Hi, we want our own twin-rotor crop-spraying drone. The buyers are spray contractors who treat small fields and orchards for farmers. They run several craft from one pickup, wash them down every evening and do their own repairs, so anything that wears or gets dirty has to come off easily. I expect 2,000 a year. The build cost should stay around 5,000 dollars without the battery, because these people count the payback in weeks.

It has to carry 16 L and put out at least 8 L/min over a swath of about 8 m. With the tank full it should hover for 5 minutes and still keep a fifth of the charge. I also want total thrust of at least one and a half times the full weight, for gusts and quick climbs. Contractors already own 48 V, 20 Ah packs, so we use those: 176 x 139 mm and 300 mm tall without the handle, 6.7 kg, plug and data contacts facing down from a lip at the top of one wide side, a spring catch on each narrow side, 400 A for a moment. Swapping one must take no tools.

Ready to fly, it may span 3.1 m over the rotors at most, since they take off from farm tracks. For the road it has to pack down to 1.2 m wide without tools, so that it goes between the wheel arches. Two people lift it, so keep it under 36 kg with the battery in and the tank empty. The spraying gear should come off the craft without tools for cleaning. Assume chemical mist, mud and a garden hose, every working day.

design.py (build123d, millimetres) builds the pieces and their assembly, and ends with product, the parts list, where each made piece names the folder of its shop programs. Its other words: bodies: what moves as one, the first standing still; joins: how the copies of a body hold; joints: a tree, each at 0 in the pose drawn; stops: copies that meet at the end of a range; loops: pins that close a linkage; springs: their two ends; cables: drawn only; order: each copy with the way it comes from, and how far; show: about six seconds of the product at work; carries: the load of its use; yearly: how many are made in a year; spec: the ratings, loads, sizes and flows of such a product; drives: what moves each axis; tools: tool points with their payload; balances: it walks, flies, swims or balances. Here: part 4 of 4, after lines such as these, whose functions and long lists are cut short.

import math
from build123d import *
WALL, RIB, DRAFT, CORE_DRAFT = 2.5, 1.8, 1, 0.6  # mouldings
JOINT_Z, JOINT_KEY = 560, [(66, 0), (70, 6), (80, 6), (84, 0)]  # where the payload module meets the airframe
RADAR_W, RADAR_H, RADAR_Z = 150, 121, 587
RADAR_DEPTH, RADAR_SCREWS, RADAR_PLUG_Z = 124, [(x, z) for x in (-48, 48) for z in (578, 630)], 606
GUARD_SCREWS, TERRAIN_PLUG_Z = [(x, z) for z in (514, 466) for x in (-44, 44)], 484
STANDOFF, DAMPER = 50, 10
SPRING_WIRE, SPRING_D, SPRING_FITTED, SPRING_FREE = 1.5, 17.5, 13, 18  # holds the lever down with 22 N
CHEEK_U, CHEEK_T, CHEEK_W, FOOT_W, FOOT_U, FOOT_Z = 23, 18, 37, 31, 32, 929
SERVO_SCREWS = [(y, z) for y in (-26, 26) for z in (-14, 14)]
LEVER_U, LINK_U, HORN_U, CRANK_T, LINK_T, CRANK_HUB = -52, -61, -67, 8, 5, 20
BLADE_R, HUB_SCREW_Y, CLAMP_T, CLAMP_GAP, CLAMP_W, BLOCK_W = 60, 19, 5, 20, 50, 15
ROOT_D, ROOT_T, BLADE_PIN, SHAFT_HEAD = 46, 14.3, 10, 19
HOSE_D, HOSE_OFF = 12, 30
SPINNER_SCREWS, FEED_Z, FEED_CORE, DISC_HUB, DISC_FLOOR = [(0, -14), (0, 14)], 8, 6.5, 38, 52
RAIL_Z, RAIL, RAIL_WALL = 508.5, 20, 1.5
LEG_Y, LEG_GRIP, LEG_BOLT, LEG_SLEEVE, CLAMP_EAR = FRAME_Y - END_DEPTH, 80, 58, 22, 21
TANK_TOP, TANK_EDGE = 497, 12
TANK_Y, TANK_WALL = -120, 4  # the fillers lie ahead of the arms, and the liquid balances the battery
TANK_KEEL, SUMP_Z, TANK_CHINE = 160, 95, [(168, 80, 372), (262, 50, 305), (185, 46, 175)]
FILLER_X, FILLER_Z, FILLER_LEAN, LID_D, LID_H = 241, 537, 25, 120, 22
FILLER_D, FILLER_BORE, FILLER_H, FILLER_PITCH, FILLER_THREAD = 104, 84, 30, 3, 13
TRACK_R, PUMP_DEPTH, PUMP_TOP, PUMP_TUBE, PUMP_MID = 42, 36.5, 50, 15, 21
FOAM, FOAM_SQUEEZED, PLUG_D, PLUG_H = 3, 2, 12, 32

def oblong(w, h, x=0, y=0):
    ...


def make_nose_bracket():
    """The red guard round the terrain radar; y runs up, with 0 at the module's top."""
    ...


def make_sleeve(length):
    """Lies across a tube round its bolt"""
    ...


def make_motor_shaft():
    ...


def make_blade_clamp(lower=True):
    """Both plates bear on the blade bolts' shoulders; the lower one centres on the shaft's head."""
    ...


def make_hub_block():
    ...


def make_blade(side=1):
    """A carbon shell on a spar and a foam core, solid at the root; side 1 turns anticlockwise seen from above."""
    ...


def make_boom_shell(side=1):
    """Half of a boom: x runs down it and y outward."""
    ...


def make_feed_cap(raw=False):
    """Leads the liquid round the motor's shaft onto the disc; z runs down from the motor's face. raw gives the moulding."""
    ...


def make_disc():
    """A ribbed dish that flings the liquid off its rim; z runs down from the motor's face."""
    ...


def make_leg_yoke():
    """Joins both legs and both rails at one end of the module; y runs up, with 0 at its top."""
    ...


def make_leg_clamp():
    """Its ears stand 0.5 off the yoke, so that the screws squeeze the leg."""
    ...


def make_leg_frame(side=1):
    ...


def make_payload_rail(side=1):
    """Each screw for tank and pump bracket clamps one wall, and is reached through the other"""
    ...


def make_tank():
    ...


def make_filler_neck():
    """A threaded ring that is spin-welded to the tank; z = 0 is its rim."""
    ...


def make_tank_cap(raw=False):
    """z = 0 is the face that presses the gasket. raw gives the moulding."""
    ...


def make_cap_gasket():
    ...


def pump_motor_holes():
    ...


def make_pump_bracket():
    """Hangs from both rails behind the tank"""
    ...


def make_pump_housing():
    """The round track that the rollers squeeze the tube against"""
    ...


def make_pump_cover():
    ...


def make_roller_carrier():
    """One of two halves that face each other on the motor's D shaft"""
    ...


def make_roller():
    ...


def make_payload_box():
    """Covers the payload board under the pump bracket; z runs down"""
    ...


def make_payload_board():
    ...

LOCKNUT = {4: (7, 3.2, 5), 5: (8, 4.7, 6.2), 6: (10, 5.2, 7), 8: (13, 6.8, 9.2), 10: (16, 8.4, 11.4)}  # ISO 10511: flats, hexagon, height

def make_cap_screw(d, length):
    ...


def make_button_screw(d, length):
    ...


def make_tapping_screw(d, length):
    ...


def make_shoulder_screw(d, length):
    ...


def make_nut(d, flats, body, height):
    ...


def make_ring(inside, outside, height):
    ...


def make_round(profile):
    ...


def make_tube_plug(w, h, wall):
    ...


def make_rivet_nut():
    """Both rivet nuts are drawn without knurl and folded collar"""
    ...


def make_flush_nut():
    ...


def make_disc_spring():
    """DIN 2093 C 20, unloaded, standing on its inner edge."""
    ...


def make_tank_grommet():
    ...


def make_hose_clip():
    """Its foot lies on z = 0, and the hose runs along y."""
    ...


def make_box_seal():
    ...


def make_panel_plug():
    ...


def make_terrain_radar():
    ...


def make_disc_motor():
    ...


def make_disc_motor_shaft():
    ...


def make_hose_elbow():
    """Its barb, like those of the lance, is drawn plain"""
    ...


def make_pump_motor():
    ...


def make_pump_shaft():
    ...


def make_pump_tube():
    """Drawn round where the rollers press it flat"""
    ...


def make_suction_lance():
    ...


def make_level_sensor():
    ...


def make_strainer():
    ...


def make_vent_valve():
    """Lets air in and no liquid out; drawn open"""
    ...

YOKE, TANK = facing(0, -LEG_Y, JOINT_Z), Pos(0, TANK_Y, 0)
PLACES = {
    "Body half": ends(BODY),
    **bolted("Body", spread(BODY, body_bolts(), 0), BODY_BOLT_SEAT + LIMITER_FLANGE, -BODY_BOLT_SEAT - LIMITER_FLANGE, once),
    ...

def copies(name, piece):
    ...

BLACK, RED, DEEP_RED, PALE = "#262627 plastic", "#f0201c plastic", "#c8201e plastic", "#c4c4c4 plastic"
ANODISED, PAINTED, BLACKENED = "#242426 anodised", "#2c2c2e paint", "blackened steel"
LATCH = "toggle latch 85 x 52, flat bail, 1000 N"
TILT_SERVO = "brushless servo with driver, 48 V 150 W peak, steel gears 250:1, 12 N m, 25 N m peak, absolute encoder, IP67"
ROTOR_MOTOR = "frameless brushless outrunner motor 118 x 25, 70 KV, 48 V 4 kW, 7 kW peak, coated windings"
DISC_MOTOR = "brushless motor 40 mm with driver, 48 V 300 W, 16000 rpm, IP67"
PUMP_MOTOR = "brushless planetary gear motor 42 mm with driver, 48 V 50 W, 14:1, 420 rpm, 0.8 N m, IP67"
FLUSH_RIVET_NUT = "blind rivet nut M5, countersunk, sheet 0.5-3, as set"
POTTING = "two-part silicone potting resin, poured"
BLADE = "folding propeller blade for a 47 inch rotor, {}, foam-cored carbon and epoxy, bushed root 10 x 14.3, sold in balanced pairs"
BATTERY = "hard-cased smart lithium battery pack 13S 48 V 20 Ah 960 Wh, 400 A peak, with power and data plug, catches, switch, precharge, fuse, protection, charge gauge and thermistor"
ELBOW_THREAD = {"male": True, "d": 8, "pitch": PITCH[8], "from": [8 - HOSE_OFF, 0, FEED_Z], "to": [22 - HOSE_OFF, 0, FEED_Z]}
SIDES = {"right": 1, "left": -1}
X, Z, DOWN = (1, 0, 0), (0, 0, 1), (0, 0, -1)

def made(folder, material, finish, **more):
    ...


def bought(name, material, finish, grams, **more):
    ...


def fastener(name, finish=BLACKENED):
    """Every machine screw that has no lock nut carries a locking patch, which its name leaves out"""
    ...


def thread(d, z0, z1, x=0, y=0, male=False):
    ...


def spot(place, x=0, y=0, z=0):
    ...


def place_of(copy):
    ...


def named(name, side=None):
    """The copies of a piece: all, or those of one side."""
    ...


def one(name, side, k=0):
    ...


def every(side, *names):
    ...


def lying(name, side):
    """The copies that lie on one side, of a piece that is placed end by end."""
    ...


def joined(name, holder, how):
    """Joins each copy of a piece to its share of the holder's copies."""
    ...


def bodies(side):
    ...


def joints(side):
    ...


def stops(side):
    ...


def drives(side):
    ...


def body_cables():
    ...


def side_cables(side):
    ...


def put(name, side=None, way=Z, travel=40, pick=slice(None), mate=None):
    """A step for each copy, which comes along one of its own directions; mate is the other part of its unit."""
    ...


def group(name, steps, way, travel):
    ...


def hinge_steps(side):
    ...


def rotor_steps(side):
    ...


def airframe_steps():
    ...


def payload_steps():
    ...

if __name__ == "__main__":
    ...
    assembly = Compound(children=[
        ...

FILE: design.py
        *copies("Motor shaft", make_motor_shaft()),  # Motor shaft
        *copies("Lower clamp", make_blade_clamp(True)),  # Lower clamp
        *copies("Hub block", make_hub_block()),  # Hub block
        *copies("Upper clamp", make_blade_clamp(False)),  # Upper clamp
        *copies("Hub screw", make_button_screw(6, 40)),  # Hub screw
        *copies("Blade bolt", make_shoulder_screw(BLADE_PIN, CLAMP_GAP + 2 * CLAMP_T)),  # Blade bolt
        *copies("Blade nut", make_nut(8, *LOCKNUT[8])),  # Blade nut
        *copies("Blade washer", make_ring(10.5, 20, 2)),  # Blade washer
        *copies("Blade spring", make_disc_spring()),  # Blade spring
        *copies("Blade right", make_blade(1)),  # Blade right
        *copies("Blade left", make_blade(-1)),  # Blade left
        *copies("Boom shell A", make_boom_shell(1)),  # Boom shell A
        *copies("Boom shell B", make_boom_shell(-1)),  # Boom shell B
        *copies("Fin bolt", make_cap_screw(4, 20)),  # Fin bolt
        *copies("Fin nut", make_nut(4, *LOCKNUT[4])),  # Fin nut
        *copies("Boom bolt", make_cap_screw(4, 12)),  # Boom bolt
        *copies("Boom nut", make_nut(4, *LOCKNUT[4])),  # Boom nut
        *copies("Disc motor", make_disc_motor()),  # Disc motor
        *copies("Disc motor shaft", make_disc_motor_shaft()),  # Disc motor shaft
        *copies("Feed cap", make_feed_cap()),  # Feed cap
        *copies("Feed screw", make_button_screw(3, 8)),  # Feed screw
        *copies("Hose elbow", make_hose_elbow()),  # Hose elbow
        *copies("Disc", make_disc()),  # Disc
        *copies("Disc screw", make_button_screw(3, 8)),  # Disc screw
        *copies("Leg yoke", make_leg_yoke()),  # Leg yoke
        *copies("Leg frame right", make_leg_frame(1)),  # Leg frame right
        *copies("Leg frame left", make_leg_frame(-1)),  # Leg frame left
        *copies("Leg clamp", make_leg_clamp()),  # Leg clamp
        *copies("Clamp bolt", make_cap_screw(4, 16)),  # Clamp bolt
        *copies("Clamp nut", make_nut(4, *LOCKNUT[4])),  # Clamp nut
        *copies("Leg sleeve", make_sleeve(LEG_SLEEVE)),  # Leg sleeve
        *copies("Leg bolt", make_cap_screw(5, 35)),  # Leg bolt
        *copies("Leg nut", make_nut(5, *LOCKNUT[5])),  # Leg nut
        *copies("Payload rail right", make_payload_rail(1)),  # Payload rail right
        *copies("Payload rail left", make_payload_rail(-1)),  # Payload rail left
        *copies("Rail nut", make_flush_nut()),  # Rail nut
        *copies("Rail screw", make_button_screw(5, 12)),  # Rail screw
        *copies("Rail plug", make_tube_plug(RAIL, RAIL, RAIL_WALL)),  # Rail plug
        *copies("Nose bracket", make_nose_bracket()),  # Nose bracket
        *copies("Terrain radar", make_terrain_radar()),  # Terrain radar
        *copies("Guard screw", make_button_screw(4, 12)),  # Guard screw

        *copies("Tank", make_tank()),  # Tank
        *copies("Tank nut", make_rivet_nut()),  # Tank nut
        *copies("Tank screw", make_cap_screw(6, 16)),  # Tank screw
        *copies("Tank grommet", make_tank_grommet()),  # Tank grommet
        *copies("Suction lance", make_suction_lance()),  # Suction lance
        *copies("Level sensor", make_level_sensor()),  # Level sensor
        *copies("Filler neck", make_filler_neck()),  # Filler neck
        *copies("Strainer", make_strainer()),  # Strainer
        *copies("Cap gasket", make_cap_gasket()),  # Cap gasket
        *copies("Tank cap", make_tank_cap()),  # Tank cap
        *copies("Vent valve", make_vent_valve()),  # Vent valve
        *copies("Pump bracket", make_pump_bracket()),  # Pump bracket
        *copies("Bracket bolt", make_cap_screw(4, 12)),  # Bracket bolt
        *copies("Bracket nut", make_nut(4, *LOCKNUT[4])),  # Bracket nut
        *copies("Hose clip", make_hose_clip()),  # Hose clip
        *copies("Panel plug", make_panel_plug()),  # Panel plug
        *copies("Plug nut", make_nut(PLUG_D, 18, 6, 6)),  # Plug nut
        *copies("Pump motor", make_pump_motor()),  # Pump motor
        *copies("Pump shaft", make_pump_shaft()),  # Pump shaft
        *copies("Pump housing", make_pump_housing()),  # Pump housing
        *copies("Pump screw", make_button_screw(4, 12)),  # Pump screw
        *copies("Roller carrier", make_roller_carrier()),  # Roller carrier
        *copies("Roller", make_roller()),  # Roller
        *copies("Roller pin", make_round(oblong(3, 28, 1.5, 14))),  # Roller pin
        *copies("Pump tube", make_pump_tube()),  # Pump tube
        *copies("Pump cover", make_pump_cover()),  # Pump cover
        *copies("Pump cover screw", make_tapping_screw(3.5, 13)),  # Pump cover screw
        *copies("Box seal", make_box_seal()),  # Box seal
        *copies("Payload box", make_payload_box()),  # Payload box
        *copies("Box screw", make_tapping_screw(3.5, 13)),  # Box screw
        *copies("Payload board", make_payload_board()),  # Payload board
        *copies("Payload screw", make_tapping_screw(2.9, 9.5)),  # Payload screw
    ])

product = {
    "name": "Twin-rotor crop spraying drone",
    "yearly": 2000,
    "pieces": {
        "Body half": made("body_half", "PA66+PA6I/X-GF50", BLACK),
        "Body bolt": fastener("ISO4762 M6x16"),
        "Body nut": fastener("ISO7040 M6"),
        "Root screw": fastener("ISO4762 M6x12"),
        "Body sleeve": bought("flanged compression limiter M6, 8 x 3, flange 14", "stainless steel", BLACKENED, 1.4),
        "Side beam": made("side_beam", "aluminium 6061-T6", ANODISED),
        "Beam nut": bought(FLUSH_RIVET_NUT, "stainless steel", "stainless steel", 1.6, threads=[thread(5, -3.5, -9)]),
        "Beam screw": fastener("ISO7380 M5x12"),
        "Beam plug": bought("tube plug 40 x 25", "LDPE", "black plastic", 5),
        "Crossbeam": made("crossbeam", "PA6-GF30", BLACK),
        "Nose tray": made("nose_tray", "PA6-GF30", BLACK),
        "Battery bay": made("battery_bay", "PA6-GF30", BLACK),
        "Battery guide": made("battery_guide", "PA6-GF30", BLACK),
        "Guide screw": fastener("ISO7380 M5x16"),
        "Hood": made("hood", "ASA", RED),
        "Hood screw": fastener("TAPPING 3.5x9.5"),
        "Hood rivet": bought("push rivet 4.5 x 9", "PA6", "black plastic", 0.3),
        "Board insert": {"bought": "INSERT M4x8"},
        "Hub case": made("hub_case", "PA6-GF30", BLACK),
        "Hub board": made("hub_board", "FR4", "green plastic"),
        "Hub board screw": fastener("TAPPING 2.9x6.5"),
        "Hub potting": bought(POTTING, "silicone", "grey rubber", 80),
        "Standoff": bought("hexagon standoff M4 x 50, male and female", "aluminium", "aluminium", 5, threads=[thread(4, 0, -8, male=True), thread(4, STANDOFF, STANDOFF - 10)]),
        "Damper": bought("rubber buffer 10 x 10, M4 stud and nut", "rubber", "black rubber", 3, threads=[thread(4, 0, -8, male=True), thread(4, DAMPER, DAMPER - 6)]),
        "Flight computer": bought("flight computer with RTK receiver, radio and four isolated RS-485 ports, 12 V 10 W, IP67", "aluminium", "aluminium", 290),
        "Computer screw": fastener("ISO7380 M4x8"),
        "Signal plug": bought("angled M12 push-pull plug, keyed, IP67", "brass and PA6", "black plastic", 14),
        "Coax plug": bought("angled coaxial push-on plug, keyed, IP67", "brass and PA6", "black plastic", 5),
        "Front radar": bought("obstacle radar 24 GHz, 12 V 6 W, IP67", "PC", "#3a3a3c plastic", 450, threads=[thread(4, 0, 10, x, z - RADAR_Z) for x, z in RADAR_SCREWS]),
        "Radar screw": fastener("ISO7380 M4x10"),
        "Radio antenna": bought("whip antenna 2.4 GHz, bulkhead", "ABS", BLACK, 14),
        "Antenna bracket right": made("antenna_bracket_right", "aluminium 5052-H32", ANODISED),
        "Antenna bracket left": made("antenna_bracket_left", "aluminium 5052-H32", ANODISED),
        "Antenna screw": fastener("TAPPING 4.8x13", "stainless steel"),
        "Satellite antenna": bought("helical RTK antenna on a mast, M6 stud", "ABS", BLACK, 45, threads=[thread(6, 0, -12, male=True)]),
        "Antenna nut": fastener("ISO7040 M6"),
        "Battery socket": bought("battery receptacle 60 V 300 A, 450 A peak, floating blade and data contacts, three keyed outlets", "PA6", "black plastic", 150),
        "Socket screw": fastener("TAPPING 4.8x13"),
        "Socket seal": bought("self-adhesive closed-cell foam frame 74 x 24, strip 3 x 3, squeezed to 2", "EPDM foam", "black rubber", 0.3),
        "Arm plug": bought("keyed angled two-pole plug with latch, 7 mm snap-in contacts 150 A, 250 A peak, IP67", "PA6 and copper", "black plastic", 32),
        "Hub plug": bought("keyed angled plug with latch, two contacts 30 A and two for data, IP67", "PA6 and copper", "black plastic", 13),
        "Battery": bought(BATTERY, "PC", "#303032 plastic", 6664),
        "Battery catch": bought(BATTERY, "stainless spring steel", BLACKENED, 18, flexible=True),
        "Latch lever": bought(LATCH, "aluminium", ANODISED, 28),
        "Latch bail": bought(LATCH, "aluminium", "#77777a paint", 36),
        "Latch screw": fastener("TAPPING 4.8x13"),
        "Hinge root": made("hinge_root", "aluminium 6061-T6", ANODISED),
        "Arm collar": made("arm_collar", "aluminium 6061-T6", ANODISED),
        "Hinge bush": bought("flanged plain bush 12 x 14 x 12, flange 20, plastic", "filled pa6 with solid lubricant", "dark grey plastic", 0.94),
        "Fold bolt": bought("shoulder screw 12 x 90, M10, ISO 7379", "stainless steel", BLACKENED, 104, threads=[thread(10, 0, -16, male=True)]),
        "Fold nut": fastener("ISO7040 M10"),
        "Stop pin": bought("spring pin ISO 8752 3 x 14", "stainless spring steel", "stainless steel", 0.5),
        "Lock pin": made("lock_pin", "stainless steel 420", "stainless steel"),
        "Lock spring": made("lock_spring", "stainless steel 304", "stainless steel"),
        "Lock lever": made("lock_lever", "PA6-GF30", DEEP_RED),
        "Lever screw": fastener("ISO7380 M4x10"),
        "Arm tube": made("arm_tube", "aluminium 6061-T6", ANODISED),
        "Collar rivet": bought("closed-end blind rivet ISO 15973 4.8 x 9.5, as set", "aluminium", ANODISED, 0.8),
        "Arm band": bought("rubber buffer ring for 60 mm tube, 68 x 29", "rubber EPDM", "#2e2e30 rubber", 23),
        "Loom bush": bought("split sealing bush for corrugated conduit NW 23, 52 mm hole", "rubber EPDM", "black rubber", 16),
        "Loom guide": bought("bell-mouth cable bush for 60 x 1.5 tube, bore 32", "PA6", "black plastic", 11),
        "Arm sleeve": made("arm_sleeve", "aluminium 6061-T6", "aluminium"),
        "Tip housing A": made("tip_housing_a", "aluminium A380", PAINTED),
        "Tip housing B": made("tip_housing_b", "aluminium A380", PAINTED),
        "Tip washer": bought("thick washer DIN 7349 M5", "stainless steel", BLACKENED, 2.4),
        "Tip bolt": fastener("ISO4762 M5x85"),
        "Tip nut": fastener("ISO7040 M5"),
        "Port grommet": bought("sleeve grommet for a 25 mm hole, bore 22, 9 long", "rubber EPDM", "black rubber", 1.7),
        "Motor socket": bought("keyed bulkhead socket for a 30 mm hole with flats, three 7 mm contacts 150 A, 250 A peak, four of 7 A, snap-in contacts, IP67", "PA6 and copper", "black plastic", 38),
        "Motor plug": bought("keyed angled plug with latch, three 7 mm contacts 150 A, 250 A peak, four of 7 A, IP67", "PA6 and copper", "black plastic", 48),
        "Controller cover": made("controller_cover", "aluminium A380", PAINTED),
        "Cover screw": fastener("ISO7380 M4x12", "stainless steel"),
        "Controller board": made("controller_board", "FR4", "green plastic"),
        "Controller screw": fastener("ISO7380 M3x6"),
        "Thermal pad": bought("self-adhesive thermal gap pad 6 W/mK, 64 x 15 x 1.25, squeezed to 1", "silicone", "grey rubber", 3),
        "Controller potting": bought(POTTING, "silicone", "grey rubber", 95),
        "Lamp": bought("LED signal lamp 8 mm, 12 V 0.5 W, IP67", "PC", "white plastic", 3),
        "Lamp lens": made("lamp_lens", "PC", "white plastic"),
        "Tip cap": made("tip_cap", "ASA", DEEP_RED),
        "Cap screw": fastener("ISO7380 M4x12"),
        "Cheek": made("cheek", "aluminium A380", PAINTED),
        "Foot washer": bought("large washer ISO 7094 M6", "stainless steel", "stainless steel", 5),
        "Foot screw": fastener("ISO7380 M6x20", "stainless steel"),
        "Tilt bearing outer": bought("BEARING 6902 2RS, stainless, sealed both sides", "stainless steel", "stainless steel", 10),
        "Tilt bearing inner": bought("BEARING 6902 2RS, stainless, sealed both sides", "stainless steel", "stainless steel", 6),
        "Shim": bought("shim ring 15 x 19 x 1", "stainless steel", "stainless steel", 0.8),
        "Tilt spring": bought("wave spring washer 15.3 x 19 x 0.4, 1.6 high, 100 N pressed to 1, drawn as the room that it takes", "stainless spring steel", "stainless steel", 0.3),
        "Servo case": bought(TILT_SERVO, "aluminium", "#47474a paint", 380, threads=[thread(4, way * CHEEK_U, way * (CHEEK_U - 10), *p) for p in SERVO_SCREWS for way in (1, -1)]),
        "Servo output": bought(TILT_SERVO, "stainless steel", BLACKENED, 50, threads=[thread(5, CRANK_T - HORN_U - 0.2, CRANK_T - HORN_U - 12.2)]),
        "Servo screw": fastener("ISO7380 M4x10"),
        "Servo dowel": fastener("ISO2338 4x10", "stainless steel"),
        "Cradle": made("cradle", "aluminium 6061-T6", ANODISED),
        "Tilt shaft": made("tilt_shaft", "stainless steel 303", "stainless steel"),
        "Cradle pin": bought("spring pin ISO 8752 5 x 26", "stainless spring steel", "stainless steel", 2.5),
        "Cradle screw": fastener("ISO4026 M4x16"),
        "Crank": made("crank", "aluminium 6061-T6", ANODISED),
        "Crank washer": bought("large washer 5.3 x 18", "stainless steel", BLACKENED, 2),
        "Crank screw": fastener("ISO7380 M5x10"),
        "Tilt link": made("tilt_link", "aluminium 6061-T6", ANODISED),
        "Link bush": bought("flanged plain bush 8 x 10 x 5.5, flange 15, plastic", "filled pa6 with solid lubricant", "dark grey plastic", 0.37),
        "Link screw": bought("shoulder screw 8 x 6, M6, ISO 7379, 12.9, zinc flake", "alloy steel 12.9", "dark grey zinc steel", 10, threads=[thread(6, 0, -11, male=True)]),
        "Link nut": fastener("ISO4035 M6"),
        "Motor base": made("motor_base", "aluminium A380", PAINTED),
        "Motor screw": fastener("ISO4762 M5x16"),
        "Motor bearing outer": bought("BEARING 6002 2RS, stainless, sealed both sides", "stainless steel", "stainless steel", 19),
        "Motor bearing inner": bought("BEARING 6002 2RS, stainless, sealed both sides", "stainless steel", "stainless steel", 11),
        "Bearing spacer": made("bearing_spacer", "aluminium 6061-T6", "aluminium"),
        "Bore circlip": bought("bore circlip DIN 472 32 x 1.2, groove 33.7 x 1.3", "stainless spring steel", "stainless steel", 2.2, flexible=True),
        "Shaft circlip": bought("shaft circlip DIN 471 15 x 1, groove 14.3 x 1.1", "stainless spring steel", "stainless steel", 0.7, flexible=True),
        "Stator": bought(ROTOR_MOTOR, "electrical steel and copper", "copper", 850),
        "Magnet ring": bought(ROTOR_MOTOR, "steel and magnets", "steel", 420),
        "Motor bell": made("motor_bell", "aluminium A380", PAINTED),
        "Motor shaft": made("motor_shaft", "stainless steel 420", "stainless steel"),
        "Lower clamp": made("lower_clamp", "aluminium 7075-T6", ANODISED),
        "Hub block": made("hub_block", "aluminium 6061-T6", ANODISED),
        "Upper clamp": made("upper_clamp", "aluminium 7075-T6", ANODISED),
        "Hub screw": fastener("ISO7380 M6x40"),
        "Blade bolt": bought("shoulder screw 10 x 30, M8, ISO 7379, 12.9, zinc flake", "alloy steel 12.9", "dark grey zinc steel", 32, threads=[thread(8, 0, -13, male=True)]),
        "Blade nut": fastener("ISO7040 M8"),
        "Blade washer": {"bought": "NYLON M10"},
        "Blade spring": bought("disc spring DIN 2093 C, 20 x 10.2 x 0.5, 254 N", "stainless spring steel", "stainless steel", 0.91, flexible=True),
        "Blade right": bought(BLADE.format("anticlockwise"), "carbon fibre composite", BLACK, 170),
        "Blade left": bought(BLADE.format("clockwise"), "carbon fibre composite", BLACK, 170),
        "Boom shell A": made("boom_shell_a", "PA6-GF30", BLACK),
        "Boom shell B": made("boom_shell_b", "PA6-GF30", BLACK),
        "Fin bolt": fastener("ISO4762 M4x20"),
        "Fin nut": fastener("ISO10511 M4"),
        "Boom bolt": fastener("ISO4762 M4x12"),
        "Boom nut": fastener("ISO10511 M4"),
        "Disc motor": bought(DISC_MOTOR, "aluminium", "#141414 paint", 170, threads=[thread(3, 0, -8, *p) for p in SPINNER_SCREWS]),
        "Disc motor shaft": bought(DISC_MOTOR, "stainless steel", "stainless steel", 18, threads=[thread(3, DISC_FLOOR, DISC_FLOOR - 8)]),
        "Feed cap": made("feed_cap", "PP", BLACK),
        "Feed screw": fastener("ISO7380 M3x8", "stainless steel"),
        "Hose elbow": bought("swivel elbow M8 with 10 mm hose barb", "PP", "#d8d8d4 plastic", 3, threads=[ELBOW_THREAD]),
        "Disc": made("disc", "acetal (POM)", BLACK),
        "Disc screw": fastener("ISO7380 M3x8", "stainless steel"),
        "Leg yoke": made("leg_yoke", "PA6-GF30", BLACK),
        "Leg frame right": made("leg_frame_right", "aluminium 6061-T6", ANODISED),
        "Leg frame left": made("leg_frame_left", "aluminium 6061-T6", ANODISED),
        "Leg clamp": made("leg_clamp", "PA6-GF30", BLACK),
        "Clamp bolt": fastener("ISO4762 M4x16", "stainless steel"),
        "Clamp nut": fastener("ISO10511 M4"),
        "Leg sleeve": made("leg_sleeve", "aluminium 6061-T6", "aluminium"),
        "Leg bolt": fastener("ISO4762 M5x35"),
        "Leg nut": fastener("ISO7040 M5"),
        "Payload rail right": made("payload_rail_right", "aluminium 6061-T6", ANODISED),
        "Payload rail left": made("payload_rail_left", "aluminium 6061-T6", ANODISED),
        "Rail nut": bought(FLUSH_RIVET_NUT, "stainless steel", "stainless steel", 1.6, threads=[thread(5, -3.5, -9)]),
        "Rail screw": fastener("ISO7380 M5x12"),
        "Rail plug": bought("tube plug 20 x 20", "LDPE", "black plastic", 2),
        "Nose bracket": made("nose_bracket", "PA6-GF30", DEEP_RED),
        "Terrain radar": bought("terrain radar with cameras, 12 V 3 W, IP67", "PC", BLACK, 160, threads=[thread(4, 0, 11, x, z - JOINT_Z) for x, z in GUARD_SCREWS]),
        "Guard screw": fastener("ISO7380 M4x12"),
        "Tank": made("tank", "HDPE", PALE),
        "Tank nut": bought("blind rivet nut M6, closed end, sealed", "stainless steel", "stainless steel", 6, threads=[thread(6, 1.5, -18)]),
        "Tank screw": fastener("ISO4762 M6x16"),
        "Tank grommet": bought("tank grommet for a 14 mm pipe, 24 mm hole, 4 mm wall", "rubber EPDM", "black rubber", 4),
        "Suction lance": bought("suction lance 14 x 390 with flush mesh foot and two 10 mm hose barbs", "PP", BLACK, 45),
        "Level sensor": bought("capacitive rod level sensor 10 x 315, 5 V, IP67", "PP", BLACK, 50),
        "Filler neck": made("filler_neck", "HDPE", PALE, threads=[thread(FILLER_D, -7, -5 - FILLER_THREAD, male=True)]),
        "Strainer": bought("filler strainer basket 84 mm, mesh", "PP", "grey plastic", 18),
        "Cap gasket": made("cap_gasket", "rubber EPDM", "black rubber"),
        "Tank cap": made("tank_cap", "HDPE", BLACK, threads=[thread(FILLER_D, WALL - LID_H, WALL - LID_H + FILLER_THREAD)]),
        "Vent valve": bought("umbrella vent valve 6 mm", "silicone", "black rubber", 0.5),
        "Pump bracket": made("pump_bracket", "aluminium 5052-H32", ANODISED),
        "Bracket bolt": fastener("ISO4762 M4x12"),
        "Bracket nut": fastener("ISO10511 M4"),
        "Hose clip": bought("P-clip cable clamp 12 mm, M4", "PA6", "black plastic", 1),
        "Panel plug": bought("sealed panel socket M12 x 1 with its cable plug and cord grip, keyed, 4 pins, 63 V 12 A, IP67", "brass and PA6", "black plastic", 16, threads=[{**thread(PLUG_D, 0, -10, male=True), "pitch": 1}]),
        "Plug nut": fastener("ISO4035 M12x1", "stainless steel"),
        "Pump motor": bought(PUMP_MOTOR, "steel and aluminium", ANODISED, 400, threads=[thread(4, 0, -9, *p) for p in pump_motor_holes()]),
        "Pump shaft": bought(PUMP_MOTOR, "stainless steel", "stainless steel", 19),
        "Pump housing": made("pump_housing", "PA6-GF30", BLACK),
        "Pump screw": fastener("ISO7380 M4x12", "stainless steel"),
        "Roller carrier": made("roller_carrier", "acetal (POM)", BLACK),
        "Roller": made("roller", "acetal (POM)", "white plastic"),
        "Roller pin": fastener("ISO2338 6x28", "stainless steel"),
        "Pump tube": bought("peristaltic tube 10 x 15 with hose couplings", "silicone", "#e3d6b4 rubber", 30, tube=PUMP_TUBE),
        "Pump cover": made("pump_cover", "PA6-GF30", BLACK),
        "Pump cover screw": fastener("TAPPING 3.5x13"),
        "Box seal": bought("self-adhesive closed-cell foam strip 5 x 3", "EPDM foam", "black rubber", 1),
        "Payload box": made("payload_box", "PA6-GF30", BLACK),
        "Box screw": fastener("TAPPING 3.5x13"),
        "Payload board": made("payload_board", "FR4", "green plastic"),
        "Payload screw": fastener("TAPPING 2.9x9.5"),
    },
    "bodies": {"frame": ["Body half-1"], **bodies("right"), **bodies("left")},
    "joins": [
        *([copy, tube, how] for side in SIDES for kind, tube in (("Beam", one("Side beam", side)), ("Rail", f"Payload rail {side}-1"))
          for name, how in (("plug", "press"), ("nut", "crimp")) for copy in lying(f"{kind} {name}", side)),
        # The inserts are knurled and melted in, and each plug has a latch besides the grip of its contacts
        *joined("Board insert", "Nose tray", "press"), *joined("Hood rivet", "Nose tray", "snap"), *joined("Battery catch", "Battery guide", "snap"),
        *joined("Arm plug", "Battery socket", "press"), *joined("Hub plug", "Battery socket", "press"), *joined("Motor plug", "Motor socket", "press"),
        *joined("Signal plug", "Flight computer", "press"), *joined("Coax plug", "Flight computer", "press"),
        *joined("Hub potting", "Hub board", "glue"), *joined("Controller potting", "Controller board", "glue"),
        *joined("Collar rivet", "Arm collar", "crimp"), *joined("Arm band", "Arm tube", "press"), *joined("Loom guide", "Arm tube", "press"), *joined("Loom bush", "Hinge root", "press"),
        *joined("Hinge bush", "Arm collar", "press"), *joined("Arm tube", "Arm collar", "glue"), *joined("Lamp", "Controller cover", "glue"), *joined("Lamp lens", "Controller cover", "glue"),
        # Bearing rings are transition fits (k5 shafts, H7 and K7 seats) between shoulders and circlips
        *joined("Tilt bearing outer", "Cheek", "press"), *joined("Tilt bearing inner", "Tilt shaft", "press"), *joined("Cradle pin", "Cradle", "press"), *joined("Cradle pin", "Tilt shaft", "press"),
        *joined("Link bush", "Tilt link", "press"), *joined("Motor bearing outer", "Motor base", "press"), *joined("Motor bearing inner", "Motor shaft", "press"),
        *joined("Stator", "Motor base", "glue"), *joined("Magnet ring", "Motor bell", "glue"), *joined("Motor shaft", "Motor bell", "press"),
        *joined("Stop pin", "Hinge root", "press"), *joined("Thermal pad", "Controller cover", "glue"), *joined("Box seal", "Pump bracket", "glue"), *joined("Socket seal", "Battery socket", "glue"),
        *joined("Port grommet", "Tip housing A", "snap"), *joined("Servo dowel", "Servo case", "press"),
        # The necks are spin-welded, and the rivet nuts set by their own collars
        *joined("Filler neck", "Tank", "weld"), *joined("Tank nut", "Tank", "crimp"), *joined("Tank grommet", "Tank", "snap"), ["Suction lance-1", "Tank grommet-1", "press"], ["Level sensor-1", "Tank grommet-2", "press"],
        *joined("Vent valve", "Tank cap", "snap"), *joined("Cap gasket", "Tank cap", "press"), *joined("Strainer", "Filler neck", "rests"),
        *([pin, half, "press"] for side in SIDES for pin in named("Roller pin", side) for half in named("Roller carrier", side)),
    ],
    # The four latches swing open to free the payload module, and the battery lifts out; both are drawn shut, with no joint
    "joints": [*joints("right"), *joints("left")],
    "loops": [{"between": [f"link {side}", f"cradle {side}"], "at": spot(place_of(one("Link screw", side))), "axis": X} for side in SIDES],
    "stops": [*stops("right"), *stops("left")],
    "springs": [{"copy": copy, "from": [f"lock {side}", spot(place_of(copy))], "to": ["frame", spot(place_of(copy), z=SPRING_FITTED)]} for side in SIDES for copy in named("Lock spring", side)],
    "drives": [*drives("right"), *drives("left")],
    "tools": [{"on": "Tank-1", "at": [0, TANK_Y, 330], "payload_kg": 16}],
    "balances": True,
    # 48 V, 145 A hovering, 210 A climbing, 380 A for a moment: battery (switch, precharge, fuse) > socket (300 A, 450 A peak), whose bus bars feed three plugs.
    #   Arm plug (150 A, 250 A peak) > two 8 AWG silicone leads (68 A, 100 A, 185 A) > controller board, which limits the current by its shunts and derates by its thermistor.
    #   Controller > three 8 AWG phase leads (103 A, 130 A, 190 A) > motor socket and plug (150 A, 250 A peak) under the tip cap > stator.
    #   Controller > 6.3 A fuse > servo lead, through the same plug > servo with its encoder (1.6 A, 3.6 A peak).
    #   Hub plug (30 A) > hub board > 25 A fuse > payload lead (17 A, two pins a pole) > payload board > 4 A fuse > each pump motor (1.3 A), 10 A fuse > each disc motor (7 A).
    # 12 V, 1.6 A: two converters on the hub, each with its own fuse and diode > flight computer > both radars. Each controller board makes its own for gate drivers and lamp.
    # Four buses, each on an isolated port of the flight computer: right arm, left arm (controller and servo), battery, payload (by a plug that has no 48 V).
    # Inputs: four antennas and both radars at the flight computer; charge, current, cell voltages and temperature from the battery's bus; the rail's voltage from the hub;
    #   the level sensor at the payload board.
    # Stop: the remote disarms rotors, pumps and discs through the flight computer; the battery's button cuts all power.
    # The leads of hub and controllers are soldered in and potted, and end in keyed plugs; the power contacts snap into their housings once they are threaded.
    # Supply, bus, sensor, pumps and discs each have their own key in the panel plugs, and their own header on the payload board (JST VH 4, XH 5, XH 4, XH 3, VH 3)
    # The four 12 mm lines are the spray hoses (lance > pump tube > elbow), pushed on barbs; they are listed as cables
    # The two 28.5 mm lines are corrugated conduits NW 23, which hold all that crosses a fold and push it back into the arm; they are listed as cables
    "cables": [*body_cables(), *side_cables("right"), *side_cables("left")],
    "order": [
        *airframe_steps(), *hinge_steps("right"), *hinge_steps("left"), *put("Arm plug", way=DOWN), *put("Hood", travel=100), *put("Hood screw"), *put("Hood rivet"),
        *group("payload module", payload_steps(), DOWN, 200),
        *put("Latch lever", mate="Latch bail"), *put("Latch screw"), *rotor_steps("right"), *rotor_steps("left"), {"put": every(None, "Battery", "Battery catch"), "from": Z, "travel": 320},
    ],
    "show": [
        {"move": {"tilt right": right, "tilt left": left, **{f"{joint} {side}": (k + 1) * turn for side in SIDES for joint, turn in (("rotor", 720), ("disc", 1080), ("pump", 360))}},
         "seconds": 1.2, "steady": True}
        for k, (right, left) in enumerate([(0, 0), (25, 25), (-25, -25), (20, -20), (0, 0)])
    ],
    "carries": [{"on": ["Tank-1"], "newtons": 160}],
    "spec": {
        "grams": 30000,  # with battery, tank empty: an estimate
        "size": [2790, 870, 1190], "volts": 48, "watts": 6500,
        "loads": [{"on": copy, "newtons": 400, "way": Z} for copy in named("Lower clamp")],
        "flows": [
            *({"of": "water", "bar": 0, "in": spot(TANK, z=SUMP_Z + 16), "out": spot(TANK, 23 * hand, 0, TANK_TOP + 17), "bore": 8} for hand in SIDES.values()),
            *({"of": "water", "bar": 0, "in": spot(cap, -HOSE_OFF, 0, FEED_Z - 19), "out": spot(cap, 5.2, 0, DISC_HUB), "bore": 3} for cap in PLACES["Feed cap"]),
        ],
    },
}
